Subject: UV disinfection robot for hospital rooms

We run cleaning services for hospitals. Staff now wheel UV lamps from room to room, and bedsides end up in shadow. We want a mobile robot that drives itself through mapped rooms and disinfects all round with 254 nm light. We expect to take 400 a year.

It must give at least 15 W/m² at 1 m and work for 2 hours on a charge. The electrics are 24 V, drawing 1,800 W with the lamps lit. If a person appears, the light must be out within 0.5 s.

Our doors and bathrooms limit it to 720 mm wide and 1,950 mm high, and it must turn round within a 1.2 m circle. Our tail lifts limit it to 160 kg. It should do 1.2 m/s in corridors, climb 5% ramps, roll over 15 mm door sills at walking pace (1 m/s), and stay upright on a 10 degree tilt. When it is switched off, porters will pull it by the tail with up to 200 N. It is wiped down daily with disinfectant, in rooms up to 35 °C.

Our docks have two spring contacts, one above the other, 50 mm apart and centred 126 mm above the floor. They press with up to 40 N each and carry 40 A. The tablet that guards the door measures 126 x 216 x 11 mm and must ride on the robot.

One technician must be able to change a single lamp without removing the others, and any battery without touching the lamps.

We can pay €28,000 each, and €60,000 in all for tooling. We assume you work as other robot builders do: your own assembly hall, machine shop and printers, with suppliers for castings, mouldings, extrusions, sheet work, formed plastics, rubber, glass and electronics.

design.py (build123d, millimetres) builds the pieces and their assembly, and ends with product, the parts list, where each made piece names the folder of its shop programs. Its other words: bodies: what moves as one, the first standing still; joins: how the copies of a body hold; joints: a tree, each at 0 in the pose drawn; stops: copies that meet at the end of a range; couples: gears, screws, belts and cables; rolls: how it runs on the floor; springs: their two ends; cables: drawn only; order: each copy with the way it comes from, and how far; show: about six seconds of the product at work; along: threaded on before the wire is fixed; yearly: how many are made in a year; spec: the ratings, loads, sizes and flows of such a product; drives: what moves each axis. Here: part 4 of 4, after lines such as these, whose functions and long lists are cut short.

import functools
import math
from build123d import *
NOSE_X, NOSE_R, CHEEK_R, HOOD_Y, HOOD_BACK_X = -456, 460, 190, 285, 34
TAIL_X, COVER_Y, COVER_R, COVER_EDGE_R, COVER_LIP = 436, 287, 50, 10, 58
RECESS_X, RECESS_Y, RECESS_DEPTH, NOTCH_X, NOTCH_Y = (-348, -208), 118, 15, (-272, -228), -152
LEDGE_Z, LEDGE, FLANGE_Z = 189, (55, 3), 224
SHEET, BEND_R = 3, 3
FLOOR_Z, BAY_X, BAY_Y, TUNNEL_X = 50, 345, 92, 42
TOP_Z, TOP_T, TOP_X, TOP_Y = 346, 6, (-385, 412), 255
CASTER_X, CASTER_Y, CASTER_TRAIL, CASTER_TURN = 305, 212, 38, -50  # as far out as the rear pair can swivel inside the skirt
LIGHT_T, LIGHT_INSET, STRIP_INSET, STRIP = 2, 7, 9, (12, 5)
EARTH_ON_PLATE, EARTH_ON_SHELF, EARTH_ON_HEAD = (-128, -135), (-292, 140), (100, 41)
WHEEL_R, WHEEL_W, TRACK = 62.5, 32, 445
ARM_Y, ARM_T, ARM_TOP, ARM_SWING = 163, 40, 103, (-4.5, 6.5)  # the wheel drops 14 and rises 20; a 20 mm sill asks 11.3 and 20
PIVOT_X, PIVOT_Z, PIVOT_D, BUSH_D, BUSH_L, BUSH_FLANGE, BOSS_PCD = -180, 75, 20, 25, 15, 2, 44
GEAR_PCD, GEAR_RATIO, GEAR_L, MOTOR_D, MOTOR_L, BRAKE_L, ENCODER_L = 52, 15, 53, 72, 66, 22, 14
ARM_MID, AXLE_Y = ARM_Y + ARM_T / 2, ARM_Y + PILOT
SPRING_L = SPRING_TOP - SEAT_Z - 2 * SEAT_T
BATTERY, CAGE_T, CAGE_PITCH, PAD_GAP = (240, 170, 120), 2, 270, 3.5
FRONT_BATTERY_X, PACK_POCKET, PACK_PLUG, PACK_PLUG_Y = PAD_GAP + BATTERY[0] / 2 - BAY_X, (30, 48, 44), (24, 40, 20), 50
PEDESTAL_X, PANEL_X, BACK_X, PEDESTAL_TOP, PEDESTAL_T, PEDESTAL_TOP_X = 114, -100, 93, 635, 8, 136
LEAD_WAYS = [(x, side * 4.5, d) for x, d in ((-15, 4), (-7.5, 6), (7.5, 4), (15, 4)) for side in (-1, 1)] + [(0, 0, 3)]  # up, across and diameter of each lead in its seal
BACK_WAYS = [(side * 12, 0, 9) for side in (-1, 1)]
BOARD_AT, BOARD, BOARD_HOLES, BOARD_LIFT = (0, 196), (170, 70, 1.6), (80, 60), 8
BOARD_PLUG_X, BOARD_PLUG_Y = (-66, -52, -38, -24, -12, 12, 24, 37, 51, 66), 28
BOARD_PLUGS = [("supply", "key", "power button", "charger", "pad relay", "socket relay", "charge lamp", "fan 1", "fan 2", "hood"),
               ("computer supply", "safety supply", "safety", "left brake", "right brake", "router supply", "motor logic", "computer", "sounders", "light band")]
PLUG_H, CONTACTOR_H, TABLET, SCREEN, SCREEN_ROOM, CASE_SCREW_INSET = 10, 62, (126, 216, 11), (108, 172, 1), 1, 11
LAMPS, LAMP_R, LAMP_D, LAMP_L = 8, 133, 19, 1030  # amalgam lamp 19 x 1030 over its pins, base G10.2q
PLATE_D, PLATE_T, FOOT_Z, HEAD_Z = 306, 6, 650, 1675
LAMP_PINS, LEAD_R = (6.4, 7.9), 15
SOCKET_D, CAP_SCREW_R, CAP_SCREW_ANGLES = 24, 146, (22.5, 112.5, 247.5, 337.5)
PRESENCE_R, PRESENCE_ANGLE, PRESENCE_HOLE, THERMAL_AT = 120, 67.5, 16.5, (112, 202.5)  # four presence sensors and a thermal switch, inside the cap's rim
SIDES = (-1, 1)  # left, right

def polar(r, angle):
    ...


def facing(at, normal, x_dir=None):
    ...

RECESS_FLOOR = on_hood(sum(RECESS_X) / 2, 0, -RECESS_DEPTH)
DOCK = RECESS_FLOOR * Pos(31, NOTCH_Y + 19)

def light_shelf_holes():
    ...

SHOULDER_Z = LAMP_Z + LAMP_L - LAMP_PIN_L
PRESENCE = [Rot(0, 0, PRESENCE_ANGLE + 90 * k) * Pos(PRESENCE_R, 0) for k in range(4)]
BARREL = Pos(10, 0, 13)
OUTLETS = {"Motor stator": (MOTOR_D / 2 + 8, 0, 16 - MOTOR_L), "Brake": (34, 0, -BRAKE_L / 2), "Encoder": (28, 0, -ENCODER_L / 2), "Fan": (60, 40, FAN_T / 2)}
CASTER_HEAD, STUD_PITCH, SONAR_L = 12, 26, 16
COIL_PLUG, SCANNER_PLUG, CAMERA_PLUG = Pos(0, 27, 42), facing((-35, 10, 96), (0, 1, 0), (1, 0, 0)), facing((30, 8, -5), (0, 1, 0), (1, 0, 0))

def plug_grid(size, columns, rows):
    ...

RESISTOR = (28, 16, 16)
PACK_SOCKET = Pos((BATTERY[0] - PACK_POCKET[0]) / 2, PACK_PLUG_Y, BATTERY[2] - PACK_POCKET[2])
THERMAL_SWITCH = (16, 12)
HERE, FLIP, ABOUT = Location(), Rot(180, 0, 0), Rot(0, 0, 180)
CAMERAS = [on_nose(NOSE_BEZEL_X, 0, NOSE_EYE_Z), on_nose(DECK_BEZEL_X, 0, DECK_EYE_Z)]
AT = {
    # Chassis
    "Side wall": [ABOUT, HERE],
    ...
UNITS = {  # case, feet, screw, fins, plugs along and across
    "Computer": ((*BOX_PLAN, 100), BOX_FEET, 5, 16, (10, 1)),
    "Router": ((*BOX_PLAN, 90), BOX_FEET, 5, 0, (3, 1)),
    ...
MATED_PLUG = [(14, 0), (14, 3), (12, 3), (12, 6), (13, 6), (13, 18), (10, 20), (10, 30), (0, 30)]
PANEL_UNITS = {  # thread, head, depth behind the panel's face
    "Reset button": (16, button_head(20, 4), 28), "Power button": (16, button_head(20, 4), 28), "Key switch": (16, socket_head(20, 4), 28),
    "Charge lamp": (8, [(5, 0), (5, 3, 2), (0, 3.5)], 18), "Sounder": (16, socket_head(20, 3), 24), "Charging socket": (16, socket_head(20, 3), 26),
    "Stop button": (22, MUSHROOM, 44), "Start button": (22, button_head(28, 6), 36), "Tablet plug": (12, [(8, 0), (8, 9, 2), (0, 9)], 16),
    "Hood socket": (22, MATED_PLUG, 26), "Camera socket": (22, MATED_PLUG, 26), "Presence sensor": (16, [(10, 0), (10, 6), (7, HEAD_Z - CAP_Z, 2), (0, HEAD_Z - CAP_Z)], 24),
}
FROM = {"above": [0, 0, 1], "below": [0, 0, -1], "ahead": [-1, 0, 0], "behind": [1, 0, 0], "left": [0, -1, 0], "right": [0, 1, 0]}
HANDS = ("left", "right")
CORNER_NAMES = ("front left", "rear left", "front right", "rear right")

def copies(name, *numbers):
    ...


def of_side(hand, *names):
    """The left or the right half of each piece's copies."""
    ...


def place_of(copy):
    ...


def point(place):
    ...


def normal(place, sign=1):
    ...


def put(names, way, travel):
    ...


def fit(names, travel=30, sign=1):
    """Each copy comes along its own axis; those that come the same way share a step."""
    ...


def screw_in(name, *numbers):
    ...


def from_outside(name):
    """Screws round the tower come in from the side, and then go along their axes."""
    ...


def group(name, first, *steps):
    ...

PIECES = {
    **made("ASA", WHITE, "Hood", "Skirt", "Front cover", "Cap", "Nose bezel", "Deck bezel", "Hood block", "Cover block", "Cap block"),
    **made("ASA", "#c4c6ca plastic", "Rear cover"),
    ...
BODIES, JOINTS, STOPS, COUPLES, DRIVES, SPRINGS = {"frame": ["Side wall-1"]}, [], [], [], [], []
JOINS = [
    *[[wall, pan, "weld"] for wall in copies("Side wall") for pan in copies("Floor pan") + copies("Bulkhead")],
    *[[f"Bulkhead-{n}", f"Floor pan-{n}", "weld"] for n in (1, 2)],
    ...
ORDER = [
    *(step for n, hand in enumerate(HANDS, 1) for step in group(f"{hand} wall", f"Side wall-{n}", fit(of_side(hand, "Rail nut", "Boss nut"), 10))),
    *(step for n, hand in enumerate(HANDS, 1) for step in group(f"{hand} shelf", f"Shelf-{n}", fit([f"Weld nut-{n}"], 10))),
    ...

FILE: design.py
for n, (hand, side) in enumerate(zip(HANDS, SIDES), 1):
    arm, axle, out, inward = f"{hand.title()} arm-1", f"Axle-{n}", FROM[hand], FROM[HANDS[2 - n]]
    inner, outer, sleeves, bushes, seats, seat_screws = (of_side(hand, name) for name in ("Bearing inner ring", "Bearing outer ring", "Axle sleeve", "Pivot bush", "Spring seat", "Seat screw"))
    gear_motor = of_side(hand, "Gearbox", "Planet carrier", "Motor stator", "Motor rotor", "Brake", "Encoder")
    hub_centre, spring_foot = [0, side * TRACK / 2, WHEEL_R], point(AT["Spring"][n - 1])
    BODIES[f"{hand} arm"] = [arm, seats[0], seat_screws[0], *bushes, *outer, *of_side(hand, "Bearing spacer", "Shaft seal", "Gearbox", "Motor stator", "Brake", "Encoder", "Gearbox screw")]
    BODIES[f"{hand} wheel"] = [axle, f"End washer-{n}", f"Lock washer-{n}", f"End screw-{n}", *inner, *sleeves, *of_side(hand, "Hub key", "Stub key", "Wheel hub", "Tyre", "Planet carrier")]
    BODIES[f"{hand} rotor"] = [f"Motor rotor-{n}"]
    JOINS += [*[[bush, arm, "press"] for bush in bushes], [f"Shaft seal-{n}", arm, "press"], [f"Tyre-{n}", f"Wheel hub-{n}", "overmould"]]
    JOINS += [[axle, f"Planet carrier-{n}", "press"]]  # a keyed push fit, which pulls off with the gear motor
    JOINTS += [{"name": f"{hand} suspension", "type": "hinge", "on": "frame", "moves": f"{hand} arm", "at": [PIVOT_X, side * ARM_MID, PIVOT_Z], "axis": [0, -1, 0], "range": list(ARM_SWING)},
               *[{"name": f"{hand} {what}", "type": "hinge", "on": f"{hand} arm", "moves": f"{hand} {what}", "at": hub_centre, "axis": [0, -1, 0]} for what in ("wheel", "rotor")]]
    STOPS += [{"joint": f"{hand} suspension", "at": end, "between": [arm, buffer]} for end, buffer in zip(ARM_SWING, of_side(hand, "Droop buffer", "Bump buffer"))]
    COUPLES += [{"follows": f"{hand} rotor", "drive": f"{hand} wheel", "ratio": GEAR_RATIO, "between": [f"Motor rotor-{n}", f"Planet carrier-{n}"], "unit": True}]
    DRIVES += [{"joint": f"{hand} wheel", "by": [f"Motor stator-{n}", f"Motor rotor-{n}"], "rated": 12, "peak": 35, "speed": 1380, "brake": True}]
    SPRINGS += [{"copy": f"Spring-{n}", "from": [f"{hand} arm", spring_foot], "to": ["frame", [*spring_foot[:2], spring_foot[2] + SPRING_L]]}]
    ORDER += [
        *group(f"{hand} axle", axle, put([inner[0], outer[0]], out, 70), put([sleeves[0], f"Bearing spacer-{n}"], out, 60), put([inner[1], outer[1]], out, 50), put(f"Stub key-{n}", "above", 10)),
        *group(f"{hand} wheel", f"Wheel hub-{n}", [{"put": [f"Tyre-{n}"], "in_place": "poured"}]),  # the rubber is pressed and cured onto the hub in its mould
        *group(f"{hand} drive", arm, fit(bushes, 20), put(f"@{hand} axle", inward, 70), put(f"Shaft seal-{n}", out, 35), put(sleeves[1], out, 35), put(gear_motor, inward, 30),
               fit(of_side(hand, "Gearbox screw"), 50), put(f"Hub key-{n}", "above", 10), put(f"@{hand} wheel", out, 30), put(f"End washer-{n}", out, 10), put(f"Lock washer-{n}", out, 10), put(f"End screw-{n}", out, 24),
               put(seats[0], "above", 10), put(seat_screws[0], "above", 24)),
        *put(f"@{hand} drive", out, 240), *put(f"End washer-{n + 2}", out, 10), *put(f"Lock washer-{n + 2}", out, 10), *put(f"End screw-{n + 2}", out, 24), *put(f"Spring-{n}", "above", 100),
        *group(f"{hand} spring plate", f"Spring plate-{n}", put(seats[1], "below", 10), put(seat_screws[1], "below", 24)), *put(f"@{hand} spring plate", "above", 30), *screw_in("Spring plate screw", 2 * n - 1, 2 * n),
        # Until the check rod is in, the arm hangs low enough to leave the spring slack. With the skid frame, the rod and the pivot's screw out, a drive comes off under the skirt
        *group(f"{hand} check tube", f"Check tube-{n}", put(f"Droop buffer-{n}", "below", 15)),
        *group(f"{hand} check rod", f"Check screw-{n}", put(f"Lock washer-{n + 4}", "above", 115), put(f"End washer-{n + 4}", "above", 115), put(f"@{hand} check tube", "above", 115)),
        *put(f"@{hand} check rod", "below", 120),
    ]

for n, corner in enumerate(CORNER_NAMES, 1):
    fork, wheel = f"Caster fork-{n}", f"Caster wheel-{n}"
    BODIES[f"{corner} fork"], BODIES[f"{corner} caster"] = [fork], [wheel]
    JOINTS += [{"name": f"{corner} swivel", "type": "hinge", "on": "frame", "moves": f"{corner} fork", "at": point(AT["Caster head"][n - 1]), "axis": [0, 0, 1]},
               {"name": f"{corner} caster", "type": "hinge", "on": f"{corner} fork", "moves": f"{corner} caster", "at": point(place_of(wheel)), "axis": normal(place_of(wheel), -1)}]
    ORDER += put([f"Caster head-{n}", fork, wheel], "below", 30)


def panel_fitting(unit, nut):
    return fit([unit], 50) + fit([nut], 45)


def caged_pack(n):
    """An upper pack slides in with its cage on, and so comes out under the hood."""
    feet, path = (2 * n - 1, 2 * n), [[0, 0, 150], [300, 0, 0]]
    return [*group(f"cage {n}", f"Battery cage-{n}", put(copies("Battery pad", *feet), "below", 140)), *group(f"pack {n}", f"Battery-{n + 2}", put(f"@cage {n}", "above", 140)), *put(f"@pack {n}", "behind", 300),
            {"put": copies("Washer", *(4 + foot for foot in feet)), "path": path}, {"put": copies("Cage screw", *feet), "path": path}]


def bonded(*blocks):
    return [step for block in blocks for step in put(block, normal(place_of(block) * Rot(90, 0, 0)), 30)]


def terminals(*numbers):
    return [*fit(copies("Ring terminal", *numbers), 10), *fit(copies("Serrated washer", *numbers), 15), *screw_in("Terminal screw", *numbers)]


ORDER += [
    *put(copies("Caster washer"), "above", 25), *put(copies("Caster nut"), "above", 25), *terminals(4),
    *put("Skid frame-1", "below", 60), *screw_in("Skid screw"),
    *group("front corner", "Front corner-1", panel_fitting("Power button-1", "Panel nut M16-4"), panel_fitting("Reset button-1", "Panel nut M16-5")), *put("@front corner", "above", 80),
    *fit(copies("Washer", 1, 2), 10), *screw_in("Corner screw"), *put(copies("Pillar"), "above", 15),
    *group("skirt", "Skirt-1", fit(copies("Sonar"), 25), panel_fitting("Charge lamp-1", "Panel nut M8-1"), *(panel_fitting(unit, f"Panel nut M16-{n}") for n, unit in enumerate(["Key switch-1", *copies("Sounder")], 1))),
    *put("@skirt", "above", 300),
    *group("rear corner", "Rear corner-1", put(copies("Insert", 5, 6), "above", 12), panel_fitting("Charging socket-1", "Panel nut M16-6")),
    *group("light band", "Light shelf-1", fit(copies("Shelf grommet"), 10), put([*copies("Side light"), "Tail light-1", "Nose light-1"], "below", 20), put("@rear corner", "below", 20), screw_in("Port screw")),
    *put("@light band", "above", 160), *screw_in("Pillar screw"),
    *group("top plate", "Top plate-1", put(copies("Board post"), "below", 20), put(copies("Grommet", 1, 2), "above", 15), put(copies("Scanner bracket"), "below", 20), screw_in("Hanger screw"), fit(copies("Jack screw"), 12),
           put(copies("Scanner"), "below", 100), screw_in("Scanner screw"), panel_fitting("Camera socket-1", "Panel nut M22-4"), panel_fitting("Hood socket-1", "Panel nut M22-5")),
    *put("@top plate", "above", 200), *screw_in("Top plate screw"), *put(copies("Short pillar", 5, 6, 7, 8), "above", 15), *screw_in("Foot screw", 1, 2), *terminals(3),
    *(step for n in (1, 2) for step in group(f"cover bracket {n}", f"Cover bracket-{n}", fit([f"Bracket nut-{n}"], 8)) + put(f"@cover bracket {n}", "above", 30)), *screw_in("Foot screw", 7, 8, 9, 10),
    *group("pedestal", "Pedestal top-1", put(copies("Pedestal side"), "below", 20), put("Pedestal panel-1", "ahead", 30), fit(copies("Ballast nut") + copies("Fan nut") + copies("Lead grommet") + copies("Deck grommet"), 15)),
    *put("@pedestal", "above", 60), *screw_in("Pedestal bolt"),
    *put("Inverter-1", "behind", 230), *screw_in("Foot screw", 3, 4),
    *group("pedestal back", "Pedestal back-1", fit(copies("Back nut") + copies("Back grommet"), 10)), *put("@pedestal back", "behind", 30), *screw_in("Back screw"),
    *(step for n, bezel_name in enumerate(("Nose bezel", "Deck bezel"), 1) for step in group(bezel_name.lower(), f"{bezel_name}-1", put(copies("Camera insert", 2 * n - 1, 2 * n), "behind", 10), put(f"Camera-{n}", "behind", 30),
                                                                                           *([put("Camera bracket-1", "behind", 15), screw_in("Deck camera screw")] if n == 2 else [screw_in("Nose camera screw")]))),
    *fit(copies("Ballast")), *screw_in("Ballast screw"), *fit(copies("Fan")), *fit(copies("Fan guard")), *screw_in("Fan screw"), *fit(copies("Fan filter"), 10),
    *put("@deck bezel", "ahead", 40), *screw_in("Camera bracket screw"),
    *put(["Fuse block-1", "Isolator-1", "Converter-1", "Charge diode-1", *copies("Contactor"), *copies("Precharge resistor"), "Inertial sensor-1", "Interlock board-1"], "above", 300),
    *screw_in("Foot screw", 5, 6, 11, 12, 13, 14), *screw_in("Contactor screw"), *screw_in("Sensor screw"), *screw_in("Board screw"),
    {"put": ["Battery-1"], "path": [[0, 0, TOP_Z - FLOOR_Z + 10], [340, 0, 0]]}, {"put": copies("Battery strap"), "in_place": "tied"},
    *caged_pack(1), *caged_pack(2),
    *put("Lamp plate-1", "above", 20), *group("mast", "Mast-1", put("Mast flange-1", "below", 20), put("Mast flange-2", "above", 20)), *put("@mast", "above", 20), *from_outside("Mast bolt"),
    *(step for n, angle in ((1, 112.5), (2, 292.5)) for step in put(f"Reflector-{n}", [round(v, 6) for v in (*polar(1, angle), 0)], 110)), *screw_in("Reflector screw"),
    *(step for n in range(1, LAMPS + 1) for step in group(f"collar {n}", f"Collar-{n}", fit([f"O-ring-{n}"], 40)) + put(f"@collar {n}", "above", 15)),
    *group("head plate", "Head plate-1", *(panel_fitting(unit, f"Panel nut M16-{n}") for n, unit in enumerate(copies("Presence sensor"), 7)), fit(["Thermal switch-1"], 10)),
    *put("@head plate", "above", 20), *screw_in("Head screw"), *put("Grommet-3", "above", 15), *terminals(5),
    # The hood comes down over the bare mast, and the glass goes in after it; both stay on when the packs are changed
    *group("hood", "Hood-1", put("Seam seal-1", "below", 100), bonded(*copies("Hood block")), put("@nose bezel", "behind", 60), fit(["Stop disc-1"], 10), panel_fitting("Stop button-1", "Panel nut M22-1"),
           panel_fitting("Start button-1", "Panel nut M22-2"), panel_fitting("Start button-2", "Panel nut M22-3"), panel_fitting("Tablet plug-1", "Panel nut M12-1")),
    *put("@hood", "above", 1480), *({"put": [copy], "path": [[0, 0, 34], [0, side * 80, 0]]} for n, side in enumerate(SIDES, 1) for copy in (f"Washer-{n + 2}", f"Hood screw-{n}")),
    *group("rear cover", "Rear cover-1", bonded(*copies("Cover block")), put(copies("Cover pin"), "ahead", 20)), *put("@rear cover", "behind", 620), *screw_in("Cover screw"),
    *put("Deck seal-1", "above", 1080), *put(copies("Sleeve grommet"), "above", 15), *put(copies("Quartz sleeve"), "above", 1050),
    *(step for n in range(1, LAMPS + 1) for step in group(f"lamp {n}", [f"{part}-{n}" for part in ("Lamp", "Lamp foot", "Lamp base")], put(f"Lamp ring-{n + LAMPS}", "below", 980), put(f"Lamp ring-{n}", "below", 220))
      + put(f"@lamp {n}", "above", 1040)),
    *put(copies("Lamp socket"), "above", 15),
    *group("cap", "Cap-1", put(copies("Cap block"), "below", 40), put(copies("Insert", 1, 2, 3, 4), "below", 12)), *put("@cap", "above", 50), *from_outside("Cap screw"),
    # The front pack goes in and out through the nose of the finished robot
    *put("Battery-2", "ahead", 380), *group("pads", "Pad block-1", put(copies("Charging pad"), "ahead", 25), terminals(1, 2)),
    *group("nose", "Nose bracket-1", fit(copies("Block nut"), 10), put("Nose bar-1", "above", 40), put(copies("Battery pad", 5, 6), "behind", 10), put("@pads", "ahead", 25), screw_in("Block screw")),
    *put("@nose", "ahead", 130), *screw_in("Door screw"), *put("Front cover-1", "ahead", 100), *screw_in("Front cover screw"), *screw_in("Upstand screw"),
    *put(["Tablet-1", "Tablet screen-1"], normal(RECESS_FLOOR), 40),
]


# ======== Harness; a terminal is a place whose z axis points the way its lead leaves
# Every run is tied to the frame each 100 mm, and beside each plug; the ties aren't drawn


def plug(copy, k):
    size, *_, plugs = UNITS[copy.rsplit("-", 1)[0]]
    return place_of(copy) * Pos(0, 0, size[2] + PLUG_H) * plug_grid(size, *plugs).local_locations[k]


def fuse(k):
    return plug("Fuse block-1", 2 * k)


def bar(k, side=0):
    """Each stud of the return bar takes two lugs."""
    return plug("Fuse block-1", 2 * k + 1) * Pos(5 * side, 0)


def pole(n, sign):
    return place_of(f"Battery-{n}") * PACK_SOCKET * Pos(0, 10 * sign, PACK_PLUG[2])


def stud(n, sign):
    return place_of(f"Contactor-{n}") * Pos(sign * STUD_PITCH / 2, 0, CONTACTOR_H)


def tap(n, sign):
    """A second, small lug on a contactor's stud."""
    return stud(n, sign) * facing((6 * sign, 0, -5), (sign, 0, 0))


def coil(n):
    return place_of(f"Contactor-{n}") * COIL_PLUG


def resistor(n, sign):
    return place_of(f"Precharge resistor-{n}") * Pos(sign * (RESISTOR[0] / 2 - 4), 0, RESISTOR[2] + 6)


def mated(copy, x=0, y=0):
    """The back of the plug in a bulkhead socket."""
    return place_of(copy) * Pos(x, y, MATED_PLUG[-1][1])


def back(copy):
    name = copy.rsplit("-", 1)[0]
    return place_of(copy) * Pos(0, 0, -(PANEL_UNITS[name][2] if name in PANEL_UNITS else SONAR_L)) * FLIP


def outlet(copy, aside=0):
    return place_of(copy) * facing(OUTLETS[copy.rsplit("-", 1)[0]], (1, 0, 0), (0, 1, 0)) * Pos(aside, 0)


def lug(n):
    return place_of(f"Ring terminal-{n}") * BARREL


def board_plug(name):
    """Where a header stands on the interlock board."""
    row = name in BOARD_PLUGS[1]
    return BOARD_PLUG_X[BOARD_PLUGS[row].index(name)], SIDES[row] * BOARD_PLUG_Y


def header(name, aside=0):
    return place_of("Interlock board-1") * Pos(*board_plug(name), BOARD[2]) * Pos(aside, 0)


def strip_end(k, along):
    """Solder pads on the inner face of a light strip, by its hole in the shelf: left, right, tail, nose."""
    (x, y), z, reach = light_shelf_holes()[k], FLANGE_Z - STRIP[1] + 1.5, STRIP_INSET + STRIP[0]
    nose_x = NOSE_X + NOSE_R - math.sqrt((NOSE_R - reach) ** 2 - (y + along) ** 2)
    return [facing((x + along, reach - HOOD_Y, z), (0, 1, 0)), facing((x + along, HOOD_Y - reach, z), (0, -1, 0)), facing((TAIL_X - reach, y + along, z), (-1, 0, 0)), facing((nose_x, y + along, z), (1, 0, 0))][k]


def mast_foot(k):
    return Rot(0, 0, 360 / LAMPS * k) * Pos(LEAD_R, 0, PEDESTAL_TOP) * FLIP


def sealed(copy, k, outward=True):
    """A lead's hole in one of the pedestal's seals."""
    ways, sheet = (BACK_WAYS, CAGE_T) if copy.startswith("Back") else (LEAD_WAYS, SHEET)
    return place_of(copy) * Pos(*ways[k][:2], -sheet / 2) * (HERE if outward else FLIP)


def sensor_lead(n, side):
    """The presence sensors are strung on one lead, which enters each at one side of its tail and leaves at the other."""
    thread_d, _, depth = PANEL_UNITS["Presence sensor"]
    return PRESENCE[n - 1] * facing((0, side * (thread_d / 2 - 1), HEAD_Z + depth - 5), (0, side, 0))


def thermal_lead(way):
    return place_of("Thermal switch-1") * Rot(0, 0, way) * facing((THERMAL_SWITCH[0] / 2, 0, THERMAL_SWITCH[1] - 4), (1, 0, 0))


def cable(d, colour, start, end, *way, on="frame", onward=()):
    stations = [["frame", point(p), normal(p)] if isinstance(p, Location) else ["frame", list(p)] for p in way]
    return {"d": d, "finish": f"{colour} rubber", "through": [[on, point(start), normal(start)], *stations, ["frame", point(end), normal(end, -1)], *onward]}


def lamp_lead(k, start, *way):
    """Four PTFE cores from a ballast, up the mast and across the head plate to a socket."""
    turn = Rot(0, 0, 360 / LAMPS * k)
    places = [facing((LEAD_R, 0, HEAD_Z), (0, 0, 1)), facing((LEAD_R + 22, 0, HEAD_Z + 22), (1, 0, 0)), facing((LAMP_R - SOCKET_D / 2, 0, SHOULDER_Z + 8), (1, 0, 0))]
    return cable(4, "white", start, mast_foot(k), *way, onward=[["frame", point(turn * place), normal(turn * place)] for place in places])


def head_sensors(*way):
    """Eight screened PTFE cores up the mast, for the thermal switch and the presence sensors."""
    mast, end = Rot(0, 0, THERMAL_AT[1]) * Pos(LEAD_R / 2, 0), thermal_lead(180)
    return cable(4, "yellow", plug("Safety controller-1", 9), mast * Pos(0, 0, PEDESTAL_TOP) * FLIP, *way,
                 onward=[["frame", point(mast * Pos(0, 0, HEAD_Z + 8)), [0, 0, 1]], ["frame", point(mast * Pos(30, 0, HEAD_Z + 32)), normal(end, -1)], ["frame", point(end), normal(end, -1)]])


def head_earth(*way):
    """Up the middle of the mast to the head plate."""
    return cable(4, "#9acd32", plug("Inverter-1", 2), Pos(0, 0, PEDESTAL_TOP) * FLIP, *way,
                 onward=[["frame", [0, 0, HEAD_Z + 15], [0, 0, 1]], ["frame", [EARTH_ON_HEAD[0] / 2, EARTH_ON_HEAD[1] / 2, HEAD_Z + 45]], ["frame", point(lug(5)), normal(lug(5), -1)]])

# Supply rails
#   Pack bus (21 to 29.4 V): four 40 Ah packs in parallel, each through its own 40 A fuse and 6 mm2 to the isolator's first pole, then 25 mm2 to the fuse block; 90 A at most.
#     Only inverter, motor controller and converter hang on it. The isolator is reached with the rear cover off. Its second pole breaks the charge lead, and its auxiliary contacts
#     the two sense wires: with it open, fuse block, board and coils are dead, on a charger too.
#   Lamps: 100 A fuse, contactors 1 and 2 in series, 25 mm2, inverter (230 V, 7 A, floating, with breaker and insulation monitor), four twin ballasts (1,580 W), eight lamp leads up the mast.
#   Drives: 60 A fuse, contactors 3 and 4 in series, 10 mm2, motor controller (2 x 50 A); each motor draws 15 A rated and 44 A at peak torque.
#   Precharge: 10 ohm bridges contactors 2 and 4. They close 1 s after 1 and 3, so that no contact makes more than 3 A into empty capacitors.
#   Earth: the ballasts by the third core of their leads; top plate, chassis and head plate each by a wire of 6 mm2 from the inverter to a screw of its own.
#   Charging: the pads (40 A, 2 x 10 mm2) through contactor 5, the socket (20 A, 2 x 4 mm2) through contactor 6; then each through its fuse and half of the charge diode, and together
#     through the isolator and a 50 A fuse to the bus. A charger's voltage reaches the interlock board by a sense wire with a 1 A fuse in line, wakes it, and feeds the coil, also when
#     the packs have cut out. The diode keeps the bus off pads, socket and sense wires: when the charger leaves, they are dead, and the coil drops.
#   Controls (24 V regulated, 6 A of 10): 15 A fuse, 2.5 mm2, converter, interlock board. The board's power relay, latched by the power button, feeds computer, router, safety controller
#     with its sensors and coils, brakes, the motor controller's logic, fans, lights and tablet through fuses of their own. Switched off, the robot draws the converter's 2 mA.
#     5 V for cameras and inertial sensor comes from the computer's USB.
# Who drives what
#   Motors: motor controller, channels 1 and 2, commanded over CAN by the computer; its logic stays on through a stop. It ramps at 1 m/s2 at most, and keeps the peak torque for sills.
#   Encoders: one track to the motor controller, the other to the safety controller, which limits the speed and switches the scanners' fields with it.
#   Safety controller, inputs: stop button (two pulsed channels), reset button, start buttons, scanners, presence sensors, thermal switch, encoders, key switch, the charging socket's
#     sense contact, the contactors' mirror contacts, and both poles of the brakes. A stop stays latched until the reset button is pressed; a contactor or brake pole that hasn't opened bars the next start.
#   Safety controller, lamp channel: the coils of contactors 1 and 2, closed only by a start button together with the door tablet's signal, after an exit delay and for a limited time.
#     It opens within 0.3 s, and stays open, on: the stop button; a scanner stop, or a moving leg anywhere in a scan; a presence sensor, which also sees over beds while the robot stands;
#     the thermal switch; or a missed heartbeat of the computer, which ends it when the tablet on the door moves or falls silent, or a fan runs slow.
#   Safety controller, drive channel: the coils of contactors 3 and 4, and two relay contacts, one in the plus and one in the return of both brakes (0.3 A each), so that no one short
#     holds them off. At each halt it opens the two in turn and reads each pole back. A scanner stop and the stop button open both channels.
#   Key switch: two contacts feed both poles of the brakes from ahead of the power relay, whatever the stop button and the controllers do; its third contact holds both channels open.
#   Interlock board: coils of contactors 5 and 6, fans with their tachos, light band (supply and data), sounders, charge lamp and button lamps. The brakes' two poles cross it, but it can't switch them.
#   Computer: cameras, sonars, inertial sensor, and a bus through the four ballasts and the inverter that reports each lamp.
#   The hood's leads are clipped to the hood and lift with it; they end in two plugs on the top plate, just inside the seam.
CABLES = [
    # Packs
    cable(5, "red", pole(1, 1), plug("Isolator-1", 2) * Pos(0, -4), (123, -88, 204), (142, -84, 256), (126, -99, 292), (85, -108, 307), (-14, -109, 308), (-113, -161, 342), (-161, -203, 335), (-160, -214, 358), (-105, -224, 368), (-63, -237, 387), (63, -236, 390), (139, -239, 401), (177, -229, 400), (224, -235, 412), (234, -233, 406), (311, -227, 441), (317, -225, 435)),
    cable(5, "red", pole(2, 1), plug("Isolator-1", 2) * Pos(0, 4), (-290, -80, 232), (-238, -86, 293), (-208, -108, 323), (-210, -141, 335), (-185, -181, 333), (-157, -181, 357), (-118, -176, 367), (37, -159, 371), (127, -181, 404), (192, -193, 409), (228, -194, 423), (299, -205, 445), (316, -214, 436)),
    cable(5, "red", pole(3, 1), plug("Isolator-1", 3) * Pos(0, -4), (181, -175, 479), (201, -185, 470), (238, -189, 441), (297, -192, 454)),
    cable(5, "red", pole(4, 1), plug("Isolator-1", 3) * Pos(0, 4), (118, 11, 477), (106, -24, 485), (117, -87, 486), (129, -169, 454), (164, -189, 443), (215, -195, 446), (301, -189, 458)),
    cable(9, "red", plug("Isolator-1", 0), fuse(4), (300, -214, 450), (266, -199, 458), (227, -196, 436), (189, -191, 424), (137, -193, 429), (40, -216, 419)),
    cable(5, "black", pole(1, -1), bar(1, 1), (114, -46, 166), (125, -81, 191), (130, -85, 207), (140, -78, 243), (147, -82, 263), (142, -93, 276), (120, -107, 286), (104, -109, 294), (81, -110, 301), (58, -108, 302), (-6, -108, 298), (-30, -109, 298), (-54, -106, 307), (-71, -111, 319), (-88, -127, 330), (-119, -156, 336), (-132, -166, 333), (-160, -183, 326), (-171, -188, 335), (-172, -188, 353), (-153, -184, 365), (-132, -185, 365), (-107, -183, 363), (-86, -178, 375), (-73, -174, 400), (-49, -184, 421), (-37, -186, 417)),
    cable(5, "black", pole(2, -1), bar(1, -1), (-290, -72, 231), (-254, -81, 268), (-228, -93, 296), (-206, -120, 323), (-199, -144, 328), (-196, -182, 328), (-185, -190, 343), (-168, -176, 362), (-126, -151, 372), (-94, -157, 369), (-70, -168, 376), (-49, -162, 414), (-45, -171, 419), (-42, -183, 414)),
    cable(5, "black", pole(3, -1), bar(4, 1), (156, -137, 462), (121, -140, 463), (104, -148, 454), (49, -168, 430)),
    cable(5, "black", pole(4, -1), bar(4, -1), (123, 36, 476), (104, -10, 476), (124, -119, 447), (108, -143, 431), (34, -181, 426)),
    # Lamp supply
    cable(9, "red", fuse(5), stud(1, 1), (73, -216, 437), (96, -213, 444), (116, -209, 433)),
    cable(9, "red", stud(1, -1), stud(2, 1), (157, -208, 434), (178, -208, 443), (194, -208, 437)),
    cable(9, "red", stud(2, -1), plug("Inverter-1", 6), (220, -204, 441), (171, -200, 449), (133, -181, 441), (109, -159, 466), (115, -111, 536), (125, -83, 563), (117, -40, 595), sealed("Back grommet-1", 1, False), (64, -32, 602), (44, -32, 591)),
    cable(9, "black", bar(5), plug("Inverter-1", 5), (82, -172, 448), (121, -115, 557), (112, -61, 597), sealed("Back grommet-1", 0, False), (69, -60, 601), (45, -63, 591)),
    cable(3, "red", tap(2, 1), resistor(1, -1), (189, -214, 406), (195, -231, 400), (223, -238, 398), (239, -230, 395), (263, -220, 388)),
    cable(3, "red", tap(2, -1), resistor(1, 1), (259, -202, 398)),
    cable(6, "grey", plug("Inverter-1", 0), plug("Ballast-1", 0), (-33, -65, 585), (-22, -68, 592), sealed("Lead grommet-1", 3), (-13, -153, 559), (-34, -181, 474), (-55, -174, 419)),
    cable(6, "grey", plug("Inverter-1", 1), plug("Ballast-2", 0), (-30, -39, 591), sealed("Lead grommet-1", 2), (7, -116, 583), (19, -167, 520), (43, -182, 442), (52, -175, 420)),
    cable(6, "grey", plug("Inverter-1", 4), plug("Ballast-3", 0), (-33, 65, 585), (-22, 68, 592), sealed("Lead grommet-2", 2), (-11, 131, 557), (-10, 152, 511), (-27, 151, 486), (-34, 155, 458), (-46, 175, 436), (-50, 175, 424), (-54, 168, 415)),
    cable(6, "grey", plug("Inverter-1", 3), plug("Ballast-4", 0), (-30, 39, 591), sealed("Lead grommet-2", 3), (16, 159, 549), (46, 183, 446), (55, 170, 416)),
    lamp_lead(4, plug("Ballast-1", 4), (-50, -171, 577), (-34, -172, 590), (-21, -158, 601), sealed("Lead grommet-1", 7, False), (-10, -34, 611)),
    lamp_lead(5, plug("Ballast-1", 3), (-48, -172, 535), (-18, -160, 572), sealed("Lead grommet-1", 5, False), (-8, -16, 617)),
    lamp_lead(6, plug("Ballast-2", 3), (52, -172, 537), (42, -179, 551), (14, -149, 590), sealed("Lead grommet-1", 4, False), (4, -18, 611)),
    lamp_lead(7, plug("Ballast-2", 4), (50, -171, 577), (34, -172, 590), (21, -158, 601), sealed("Lead grommet-1", 6, False), (10, -13, 618)),
    lamp_lead(0, plug("Ballast-4", 4), (50, 171, 577), (34, 172, 590), (21, 158, 601), sealed("Lead grommet-2", 7, False), (14, 8, 618)),
    lamp_lead(1, plug("Ballast-4", 3), (52, 172, 537), (42, 179, 551), (14, 149, 590), sealed("Lead grommet-2", 5, False), (4, 17, 618)),
    lamp_lead(2, plug("Ballast-3", 3), (-52, 172, 537), (-42, 179, 551), (-14, 149, 590), sealed("Lead grommet-2", 4, False), (-3, 18, 610)),
    lamp_lead(3, plug("Ballast-3", 4), (-50, 171, 577), (-34, 172, 590), (-21, 158, 601), sealed("Lead grommet-2", 6, False), (-9, 14, 615)),
    # Lamp monitoring
    cable(3, "violet", plug("Computer-1", 8), plug("Ballast-1", 1), (-185, -133, 322), (-178, -146, 338), (-164, -177, 341), (-164, -199, 356), (-152, -210, 362), (-137, -206, 361), (-117, -181, 358), (-87, -167, 371), (-62, -170, 410)),
    cable(3, "violet", plug("Ballast-1", 2), plug("Ballast-2", 1), (-50, -168, 487), (-21, -152, 470), (11, -164, 468)),
    cable(3, "violet", plug("Ballast-2", 2), plug("Ballast-3", 2), (32, -168, 536), (8, -140, 582), sealed("Lead grommet-1", 8, False), (20, -33, 602), sealed("Lead grommet-2", 8), (-5, 130, 589), (-21, 158, 557), (-46, 172, 510)),
    cable(3, "violet", plug("Ballast-3", 1), plug("Ballast-4", 1), (-52, 165, 452), (0, 152, 451), (52, 165, 452)),
    cable(4, "violet", plug("Ballast-4", 2), plug("Inverter-1", 9), (53, 169, 497), (21, 159, 540), (12, 146, 554), sealed("Lead grommet-2", 1, False), (12, 77, 588), (31, 67, 585)),
    # Earth
    cable(4, "#9acd32", plug("Inverter-1", 7), lug(3), (33, -7, 589), sealed("Lead grommet-1", 1), (-9, -143, 544), (-49, -161, 488), (-88, -155, 445), (-99, -147, 421), (-106, -138, 399)),
    cable(4, "#9acd32", plug("Inverter-1", 8), lug(4), (21, -19, 594), sealed("Lead grommet-1", 0), (4, -127, 567), (-16, -161, 504), (-86, -159, 411), (-115, -147, 368), (-158, -186, 369), (-179, -200, 345), (-251, -144, 320), (-279, -152, 245)),
    head_earth((-17, -2, 618), (-4, -1, 625)),
    # Drives
    cable(6, "red", fuse(3), stud(3, -1), (16, -215, 417), (67, -173, 429), (99, -149, 468), (119, -77, 517), (99, 10, 523), (114, 81, 517), (142, 139, 477)),
    cable(6, "red", stud(3, 1), stud(4, -1), (158, 197, 439), (178, 192, 446), (197, 198, 438)),
    cable(6, "red", stud(4, 1), plug("Motor controller-1", 6), (146, 211, 434), (45, 230, 385), (-89, 221, 393), (-170, 210, 349), (-163, 192, 330), (-88, 138, 336), (1, 103, 314), (48, 107, 301), (95, 132, 275), (172, 127, 283)),
    cable(6, "black", bar(3), plug("Motor controller-1", 5), (-10, -193, 431), (-30, -197, 431), (-113, -190, 397), (-132, -189, 391), (-152, -191, 372), (-157, -178, 336), (-134, -152, 327), (-83, -113, 329), (-60, -107, 319), (-28, -105, 302), (13, -86, 290), (34, -50, 281), (35, 1, 277), (24, 41, 283), (12, 70, 288), (12, 98, 288), (48, 116, 278), (84, 115, 273), (130, 112, 288), (149, 120, 285)),
    cable(3, "red", tap(4, -1), resistor(2, 1), (189, 214, 414), (191, 222, 421), (233, 223, 412), (244, 220, 403)),
    cable(3, "red", tap(4, 1), resistor(2, -1), (259, 202, 398)),
    cable(8, "orange", outlet("Motor stator-1"), plug("Motor controller-1", 0), (33, -38, 172), (32, 9, 223), (27, 29, 236), (7, 108, 306), (26, 125, 301), on="left arm"),
    cable(4, "green", outlet("Encoder-1", -3), plug("Motor controller-1", 2), (-32, -16, 152), (-34, 3, 188), (-36, 52, 239), (-25, 64, 257), (15, 100, 281), (32, 98, 278), (76, 117, 285), on="left arm"),
    cable(4, "yellow", outlet("Encoder-1", 3), plug("Safety controller-1", 12), (-29, -22, 138), (-36, -11, 180), (-38, 47, 240), (-26, 67, 273), (-14, 98, 293), (-28, 106, 302), on="left arm"),
    cable(4, "grey", outlet("Brake-1"), header("left brake"), (-35, -24, 141), (-32, 13, 190), (-36, 39, 239), (-26, 62, 283), (-12, 101, 300), (-46, 114, 321), (-71, 116, 330), (-108, 126, 335), (-134, 142, 337), (-154, 167, 334), (-158, 194, 348), (-144, 202, 374), (-119, 212, 376), (-96, 218, 376), (-44, 214, 380), (-32, 220, 376), on="left arm"),
    cable(8, "orange", outlet("Motor stator-2"), plug("Motor controller-1", 1), (-32, 53, 178), (-32, 48, 218), (-27, 53, 257), (-10, 83, 288), (-1, 101, 291), (59, 123, 289), on="right arm"),
    cable(4, "green", outlet("Encoder-2", 3), plug("Motor controller-1", 3), (36, 0, 150), (39, 0, 187), (30, 45, 272), (13, 93, 296), (14, 99, 294), (102, 113, 285), on="right arm"),
    cable(4, "yellow", outlet("Encoder-2", -3), plug("Safety controller-1", 14), (17, 17, 119), (38, -2, 146), (34, -1, 187), (38, 30, 230), (11, 82, 277), (-6, 104, 277), (-38, 111, 285), on="right arm"),
    cable(4, "grey", outlet("Brake-2"), header("right brake"), (37, 14, 158), (32, 20, 205), (34, 33, 244), (29, 39, 259), (-1, 67, 277), (-18, 105, 290), (-53, 117, 318), (-92, 132, 340), (-139, 168, 333), (-171, 199, 345), (-151, 209, 373), (-106, 220, 372), (-88, 214, 373), (-48, 210, 384), on="right arm"),
    # Charging
    cable(6, "red", lug(2), stud(5, 1), (-370, -7, 146), (-350, -36, 196), (-349, -96, 195), (-342, -102, 199), (-284, -102, 280), (-250, -150, 340), (-204, -193, 337), (-168, -228, 393), (-222, -206, 433)),
    cable(6, "red", stud(5, -1), plug("Charge diode-1", 1), (-244, -152, 446), (-276, -90, 451), (-301, -42, 432)),
    cable(6, "black", lug(1), bar(0, 1), (-364, 0, 144), (-363, -16, 171), (-350, -60, 189), (-347, -100, 219), (-299, -101, 273), (-270, -115, 324), (-238, -147, 339), (-191, -196, 343), (-153, -203, 382), (-108, -172, 417), (-69, -184, 425)),
    cable(4, "red", back("Charging socket-1") * Pos(2.5, 2), stud(6, -1), (370, -227, 214), (365, -213, 237), (306, -200, 234), (248, -186, 232), (194, -151, 255), (138, -117, 267), (76, -108, 297), (11, -101, 291), (-25, -105, 318), (-123, -145, 335), (-174, -170, 332), (-192, -192, 350), (-211, -216, 374), (-280, -205, 425)),
    cable(4, "red", stud(6, 1), plug("Charge diode-1", 0), (-288, -141, 437), (-298, -94, 436), (-308, -59, 413)),
    cable(6, "red", plug("Charge diode-1", 2), plug("Isolator-1", 4), (-309, -2, 410), (-306, -14, 418), (-284, -51, 401), (-246, -64, 394), (-175, -72, 366), (-124, -96, 364), (-82, -102, 368), (4, -109, 378), (46, -141, 386), (76, -176, 400), (120, -182, 412), (136, -184, 427), (196, -196, 433), (230, -216, 426), (267, -222, 426), (313, -223, 447), (328, -220, 437)),
    cable(6, "red", plug("Isolator-1", 1), fuse(1), (300, -195, 442), (273, -196, 451), (228, -221, 431), (109, -217, 421), (63, -226, 410), (-2, -220, 427), (-34, -217, 413)),
    cable(4, "black", back("Charging socket-1") * Pos(-2.5, 2), bar(0, -1), (366, -221, 219), (364, -217, 233), (345, -221, 244), (326, -211, 237), (290, -203, 237), (252, -193, 231), (228, -180, 249), (166, -144, 257), (98, -108, 277), (62, -99, 287), (-4, -104, 319), (-65, -101, 329), (-95, -119, 337), (-114, -140, 341), (-148, -175, 334), (-158, -189, 333), (-159, -204, 347), (-148, -205, 367), (-121, -204, 405), (-89, -190, 419), (-76, -187, 419)),
    cable(3, "yellow", back("Charging socket-1") * Pos(0, -3), plug("Safety controller-1", 10), (374, -219, 217), (362, -212, 232), (308, -195, 232), (276, -188, 235), (231, -174, 233), (185, -151, 256), (151, -126, 259), (110, -102, 276), (16, -99, 296), (12, -95, 296), (36, -37, 298), (38, 5, 293), (28, 55, 286), (-15, 107, 298), (-47, 101, 290)),
    cable(2, "red", tap(5, 1), plug("Isolator-1", 5), (-220, -218, 405), (-203, -209, 402), (-185, -203, 397), (-166, -206, 392), (-147, -209, 388), (-109, -209, 399), (-90, -209, 404), (-72, -209, 413), (-34, -213, 419), (-14, -212, 422), (6, -215, 423), (25, -217, 425), (62, -215, 440), (80, -209, 443), (100, -206, 439), (119, -202, 436), (139, -204, 437), (157, -205, 443), (175, -207, 453), (193, -203, 457), (213, -201, 454), (233, -202, 454), (252, -202, 458), (270, -200, 465), (289, -199, 458), (304, -203, 447), (322, -205, 439)),
    cable(2, "red", tap(6, -1), plug("Isolator-1", 6), (-280, -216, 407), (-233, -224, 404), (-203, -209, 390), (-171, -210, 365), (-149, -212, 365), (-119, -212, 396), (-74, -214, 407), (-60, -220, 407), (-7, -227, 409), (52, -230, 406), (105, -228, 406), (132, -236, 408), (169, -224, 405), (218, -234, 417), (240, -236, 411), (288, -232, 412), (334, -224, 436)),
    cable(3, "red", plug("Isolator-1", 7), header("charger"), (338, -197, 437), (291, -196, 458), (216, -186, 473), (128, -109, 489), (98, 8, 493), (117, 97, 473), (106, 140, 437), (77, 156, 406), (31, 154, 393), (-9, 174, 390)),
    cable(3, "grey", coil(5), header("pad relay"), (-196, -187, 405), (-178, -182, 390), (-179, -171, 362), (-151, -144, 356), (-133, -88, 358), (-140, 55, 357), (-115, 98, 361), (-65, 152, 363)),
    cable(3, "grey", coil(6), header("socket relay"), (-292, -169, 414), (-251, -164, 389), (-213, -162, 373), (-168, -159, 359), (-122, -68, 358), (-124, 99, 359), (-93, 124, 365), (-29, 150, 362), (-3, 168, 376)),
    # Controls: the converter's leads, two-core supplies, then data
    cable(4, "red", fuse(2), plug("Converter-1", 0), (-13, -216, 410), (-19, -213, 416), (-31, -204, 417), (-31, -181, 418), (-31, -168, 407), (-46, -154, 392), (-87, -127, 382), (-120, -96, 381), (-165, -69, 377), (-212, -50, 416), (-222, -46, 411)),
    cable(4, "black", bar(2), plug("Converter-1", 1), (-13, -185, 412), (-19, -173, 420), (-43, -150, 390), (-64, -131, 376), (-83, -120, 366), (-121, -97, 376), (-139, -75, 368), (-179, -47, 375), (-188, -40, 393), (-202, -29, 415), (-223, -16, 410)),
    cable(4, "red", plug("Converter-1", 2), header("supply", -2.5), (-224, 17, 410), (-217, 26, 417), (-191, 49, 398), (-164, 65, 366), (-80, 144, 384)),
    cable(4, "black", plug("Converter-1", 3), header("supply", 2.5), (-222, 46, 411), (-205, 51, 416), (-164, 79, 369), (-96, 142, 385), (-68, 165, 377)),
    cable(5, "black", header("computer supply"), plug("Computer-1", 9), (-105, 213, 395), (-161, 214, 376), (-192, 175, 338), (-198, 127, 332), (-198, 95, 324), (-203, 43, 340), (-206, -11, 341), (-205, -60, 337)),
    cable(4, "black", header("router supply"), plug("Router-1", 2), (-47, 229, 385), (-149, 219, 381), (-176, 200, 343), (-133, 158, 331), (-41, 107, 325), (-9, 99, 304), (5, 63, 308), (31, 25, 298), (30, -24, 294), (24, -54, 302), (10, -98, 298), (16, -104, 294), (58, -113, 281)),
    cable(5, "black", header("safety supply"), plug("Safety controller-1", 1), (-54, 225, 372), (-103, 228, 380), (-156, 219, 386), (-166, 208, 379), (-176, 185, 345), (-191, 163, 310)),
    cable(4, "black", header("motor logic"), plug("Motor controller-1", 7), (-45, 208, 374), (-128, 228, 370), (-159, 211, 354), (-132, 191, 323), (-80, 137, 341), (-28, 100, 327), (47, 104, 318), (122, 104, 286)),
    cable(5, "blue", plug("Computer-1", 1), plug("Router-1", 1), (-58, -122, 285), (-21, -105, 290), (12, -104, 281), (56, -115, 287), (83, -112, 288), (119, -122, 276)),
    cable(5, "blue", plug("Router-1", 0), plug("Safety controller-1", 8), (107, -103, 291), (18, -106, 286), (12, -74, 282), (32, -31, 287), (34, -1, 288), (29, 60, 277), (-3, 91, 283), (-12, 100, 281), (-87, 104, 296)),
    cable(4, "violet", plug("Computer-1", 2), plug("Motor controller-1", 4), (-62, -115, 291), (0, -94, 279), (36, -63, 283), (35, -11, 296), (35, 27, 301), (11, 79, 303), (14, 101, 298), (76, 104, 294)),
    cable(4, "violet", plug("Computer-1", 3), header("computer"), (-137, -100, 312), (-165, -37, 340), (-173, 26, 337), (-169, 93, 324), (-180, 145, 328), (-181, 169, 336), (-179, 173, 340), (-149, 191, 362), (-103, 226, 368), (-71, 218, 367), (-28, 211, 380), (5, 212, 383), (30, 220, 376)),
    # The hood's leads
    cable(5, "yellow", back("Stop button-1"), mated("Hood socket-1", -4, -4), (-353, 11, 482), (-343, 46, 489), (-328, 81, 510), (-313, 87, 524), (-292, 87, 537), (-278, 95, 543), (-254, 141, 554), (-229, 204, 546), (-206, 233, 522), (-190, 235, 503), (-140, 210, 445)),
    cable(3, "black", back("Start button-1"), mated("Hood socket-1", 4, -4), (-283, -84, 530), (-290, -57, 540), (-277, 69, 543), (-266, 100, 547), (-244, 138, 542), (-179, 202, 489), (-133, 207, 443)),
    cable(3, "black", back("Start button-2"), mated("Hood socket-1", -4, 4), (-261, 217, 526), (-193, 249, 475), (-146, 222, 442), (-127, 233, 436)),
    cable(3, "black", back("Tablet plug-1"), mated("Hood socket-1", 4, 4), (-230, -36, 559), (-232, 42, 555), (-228, 127, 561), (-200, 219, 536), (-148, 221, 470)),
    cable(3, "black", CAMERAS[0] * CAMERA_PLUG, mated("Camera socket-1"), (-408, 17, 260), (-411, -25, 307), (-432, -47, 325), (-414, -133, 362), (-373, -206, 392), (-260, -262, 391), (-209, -255, 397), (-137, -257, 393)),
    # Safety circuits
    cable(6, "yellow", back("Hood socket-1") * Pos(0, 4), plug("Safety controller-1", 11), (-111, 194, 316), (-93, 142, 280)),
    cable(5, "yellow", AT["Scanner"][0] * SCANNER_PLUG, plug("Safety controller-1", 2), (-297, -227, 336), (-265, -191, 338), (-228, -127, 329), (-212, -95, 322), (-209, -46, 336), (-217, 34, 338)),
    cable(5, "yellow", AT["Scanner"][1] * SCANNER_PLUG, plug("Safety controller-1", 15), (298, 214, 335), (246, 163, 342), (159, 107, 327), (76, 98, 301), (16, 107, 279), (-44, 137, 283)),
    cable(3, "yellow", back("Reset button-1"), plug("Safety controller-1", 0), (-325, 190, 182), (-298, 177, 187), (-270, 171, 213), (-256, 165, 236), (-233, 141, 275), (-206, 117, 282)),
    cable(3, "yellow", back("Key switch-1") * Pos(0, 3), plug("Safety controller-1", 13), (406, -8, 165), (378, 45, 180), (333, 130, 223), (290, 161, 232), (226, 160, 238), (40, 166, 228), (-17, 169, 240), (-55, 148, 282), (-68, 141, 278)),
    cable(4, "grey", back("Key switch-1") * Pos(0, -3), header("key"), (400, -11, 156), (378, 28, 176), (336, 121, 213), (274, 165, 228), (188, 186, 233), (30, 172, 224), (-61, 167, 238), (-99, 158, 271), (-125, 193, 325), (-182, 208, 341), (-187, 200, 362), (-138, 160, 365), (-75, 164, 387)),
    cable(4, "yellow", coil(1), plug("Safety controller-1", 4), (45, -195, 407), (-46, -205, 427), (-84, -187, 428), (-126, -201, 383), (-168, -184, 338), (-151, -130, 332), (-177, -92, 324), (-191, -31, 339), (-186, 7, 339), (-170, 64, 338)),
    cable(4, "yellow", coil(2), plug("Safety controller-1", 6), (206, -227, 415), (185, -213, 421), (149, -195, 420), (101, -195, 409), (60, -201, 404), (10, -212, 411), (-23, -222, 417), (-44, -222, 418), (-57, -215, 415), (-76, -196, 397), (-101, -186, 381), (-121, -188, 374), (-148, -200, 366), (-165, -197, 342), (-165, -188, 335), (-154, -149, 339), (-166, -101, 321), (-162, -55, 340), (-162, 5, 338), (-153, 67, 336), (-144, 90, 319)),
    cable(4, "yellow", coil(3), plug("Safety controller-1", 5), (129, 233, 407), (101, 231, 402), (70, 232, 385), (54, 229, 381), (29, 225, 377), (4, 230, 368), (-14, 231, 368), (-73, 225, 386), (-107, 223, 380), (-141, 218, 374), (-163, 190, 348), (-162, 168, 324)),
    cable(4, "yellow", coil(4), plug("Safety controller-1", 7), (182, 227, 415), (111, 244, 396), (71, 230, 390), (65, 227, 384), (12, 231, 375), (-33, 222, 381), (-93, 228, 398), (-131, 210, 384), (-155, 206, 355), (-169, 182, 336), (-151, 153, 296)),
    cable(5, "yellow", plug("Safety controller-1", 3), header("safety"), (-184, 182, 342), (-163, 208, 371), (-121, 215, 384), (-101, 211, 384), (-50, 221, 381)),
    head_sensors((-141, 159, 320), (-189, 195, 344), (-190, 187, 360), (-130, 152, 360), (-95, 159, 422), (-50, 160, 460), (-13, 151, 493), (-2, 128, 560), sealed("Lead grommet-2", 0, False), (-3, 45, 590), (-11, 24, 602), (-15, 15, 616), (-12, 2, 623), (-8, -2, 629)),
    cable(3, "yellow", thermal_lead(90), sensor_lead(3, -1), (-83, -84, 1699)),
    cable(3, "yellow", sensor_lead(3, 1), sensor_lead(4, -1), (3, -116, 1691), (61, -92, 1687)),
    cable(3, "yellow", sensor_lead(4, 1), sensor_lead(1, -1), (85, 35, 1689)),
    cable(3, "yellow", sensor_lead(1, 1), sensor_lead(2, -1), (-21, 108, 1687), (-80, 84, 1691)),
    # Sensors and the power button
    cable(3, "black", back("Camera socket-1"), plug("Computer-1", 0), (-106, -184, 301), (-75, -141, 276), (-52, -129, 281)),
    cable(3, "black", CAMERAS[1] * CAMERA_PLUG, plug("Computer-1", 6), (-134, -55, 603), (-139, -64, 485), (-155, -92, 429), (-150, -128, 372), (-176, -176, 351), (-181, -158, 317)),
    cable(3, "black", plug("Inertial sensor-1", 0), plug("Computer-1", 7), (-241, 183, 388), (-190, 183, 348), (-190, 149, 335), (-179, 103, 320), (-170, 33, 342), (-168, -17, 338), (-171, -59, 336)),
    cable(3, "black", back("Sonar-1"), plug("Computer-1", 4), (404, -221, 171), (343, -212, 179), (307, -204, 185), (241, -191, 208), (27, -179, 217), (-59, -160, 243), (-75, -157, 260), (-102, -142, 281), (-115, -128, 278)),
    cable(3, "black", back("Sonar-2"), plug("Computer-1", 5), (427, 163, 154), (418, 142, 170), (392, -4, 177), (370, -59, 186), (339, -119, 215), (282, -162, 225), (248, -170, 226), (194, -165, 229), (34, -169, 226), (-46, -169, 235), (-82, -157, 264), (-119, -136, 282), (-132, -128, 278)),
    cable(3, "black", back("Power button-1"), header("power button"), (-325, 143, 215), (-262, 157, 256), (-213, 153, 273), (-162, 175, 360), (-121, 166, 390), (-73, 160, 392)),
    # Fans, signals and the tablet's charge
    cable(3, "black", outlet("Fan-1"), header("fan 1"), (-116, 98, 368), (-92, 122, 362), (-66, 145, 355)),
    cable(3, "black", outlet("Fan-2"), header("fan 2"), (-116, 93, 483), (-106, 116, 459), (-100, 147, 426), (-48, 155, 372), (17, 161, 376)),
    cable(3, "black", back("Sounder-1"), header("sounders", -2), (411, 123, 170), (368, 144, 183), (313, 173, 213), (288, 178, 217), (39, 178, 215), (-47, 174, 227), (-127, 151, 282), (-160, 159, 323), (-156, 185, 354), (-115, 185, 365), (-82, 189, 380), (-65, 193, 380), (-40, 198, 375), (27, 212, 376)),
    cable(3, "black", back("Sounder-2"), header("sounders", 2), (418, 121, 137), (322, 134, 213), (266, 161, 237), (219, 160, 246), (27, 167, 232), (-56, 158, 257), (-112, 140, 310), (-148, 151, 332), (-166, 171, 341), (-157, 181, 357), (-122, 177, 361), (-55, 165, 395), (-2, 166, 381), (44, 210, 378)),
    cable(3, "black", back("Charge lamp-1"), header("charge lamp"), (381, 83, 171), (331, 112, 207), (279, 163, 237), (232, 169, 236), (88, 164, 247), (5, 178, 234), (-96, 148, 294), (-121, 148, 298), (-157, 153, 331), (-172, 179, 341), (-162, 187, 359), (-129, 173, 363), (-67, 149, 366), (1, 152, 367), (18, 162, 372), (23, 167, 367)),
    cable(4, "black", back("Hood socket-1") * Pos(0, -4), header("hood"), (-132, 216, 306), (-162, 197, 361), (-118, 185, 370), (-88, 183, 386), (-14, 178, 365), (55, 169, 377)),
    cable(3, "white", header("light band"), strip_end(1, 3), (39, 214, 387), (-75, 190, 407), (-173, 194, 370), (-195, 202, 347), (-198, 246, 240), (-199, 248, 224), (-198, 254, 220)),
    cable(3, "white", strip_end(1, -3), strip_end(3, 3), (-203, 254, 220), (-208, 236, 268), (-222, 227, 269), (-242, 192, 256), (-290, 175, 236), (-323, 153, 235), (-376, 89, 256), (-408, 63, 233), (-414, 61, 223), (-422, 62, 220)),
    cable(3, "white", strip_end(3, -3), strip_end(0, -3), (-421, 58, 220), (-412, 57, 227), (-404, 58, 253), (-376, 49, 271), (-358, 28, 269), (-351, -35, 239), (-352, -68, 232), (-343, -117, 233), (-315, -149, 230), (-283, -180, 233), (-246, -219, 243), (-224, -242, 253), (-208, -248, 246), (-203, -250, 223), (-203, -256, 220)),
    cable(3, "white", strip_end(0, 3), strip_end(2, 0), (-199, -253, 221), (-195, -243, 251), (-168, -252, 254), (-126, -238, 244), (-6, -202, 234), (257, -193, 235), (318, -179, 229), (358, -156, 241), (385, -131, 251), (405, -124, 220)),
    cable(3, "black", DOCK * facing((0, 8, 5), (0, 1, 0)), DOCK * facing((0, -TABLET[1] / 2 - NOTCH_Y - 19, 5), (0, -1, 0))),
]

product = {
    "name": "UV-C disinfection robot",
    "yearly": 400,
    "pieces": PIECES,
    "bodies": BODIES,
    "joins": JOINS,
    "joints": JOINTS,
    "stops": STOPS,
    "couples": COUPLES,
    "drives": DRIVES,
    "springs": SPRINGS,
    "rolls": {"along": [-1, 0, 0], "wheels": [*[[f"{hand} wheel", f"Tyre-{n}"] for n, hand in enumerate(HANDS, 1)], *[[f"{corner} caster", f"Caster wheel-{n}"] for n, corner in enumerate(CORNER_NAMES, 1)]]},
    "cables": CABLES,
    "order": ORDER,
    "show": [{"move": {"front left swivel": -CASTER_TURN, "roll": 100}, "seconds": 0.8}, {"move": {"roll": 700}, "seconds": 1.8},
             {"light": True, "seconds": 2}, {"move": {"roll": 1100}, "seconds": 1.4}],
    "spec": {"size": [930, 720, 1710], "grams": 147000, "volts": 24, "watts": 1800, "run_hours": 2},
}
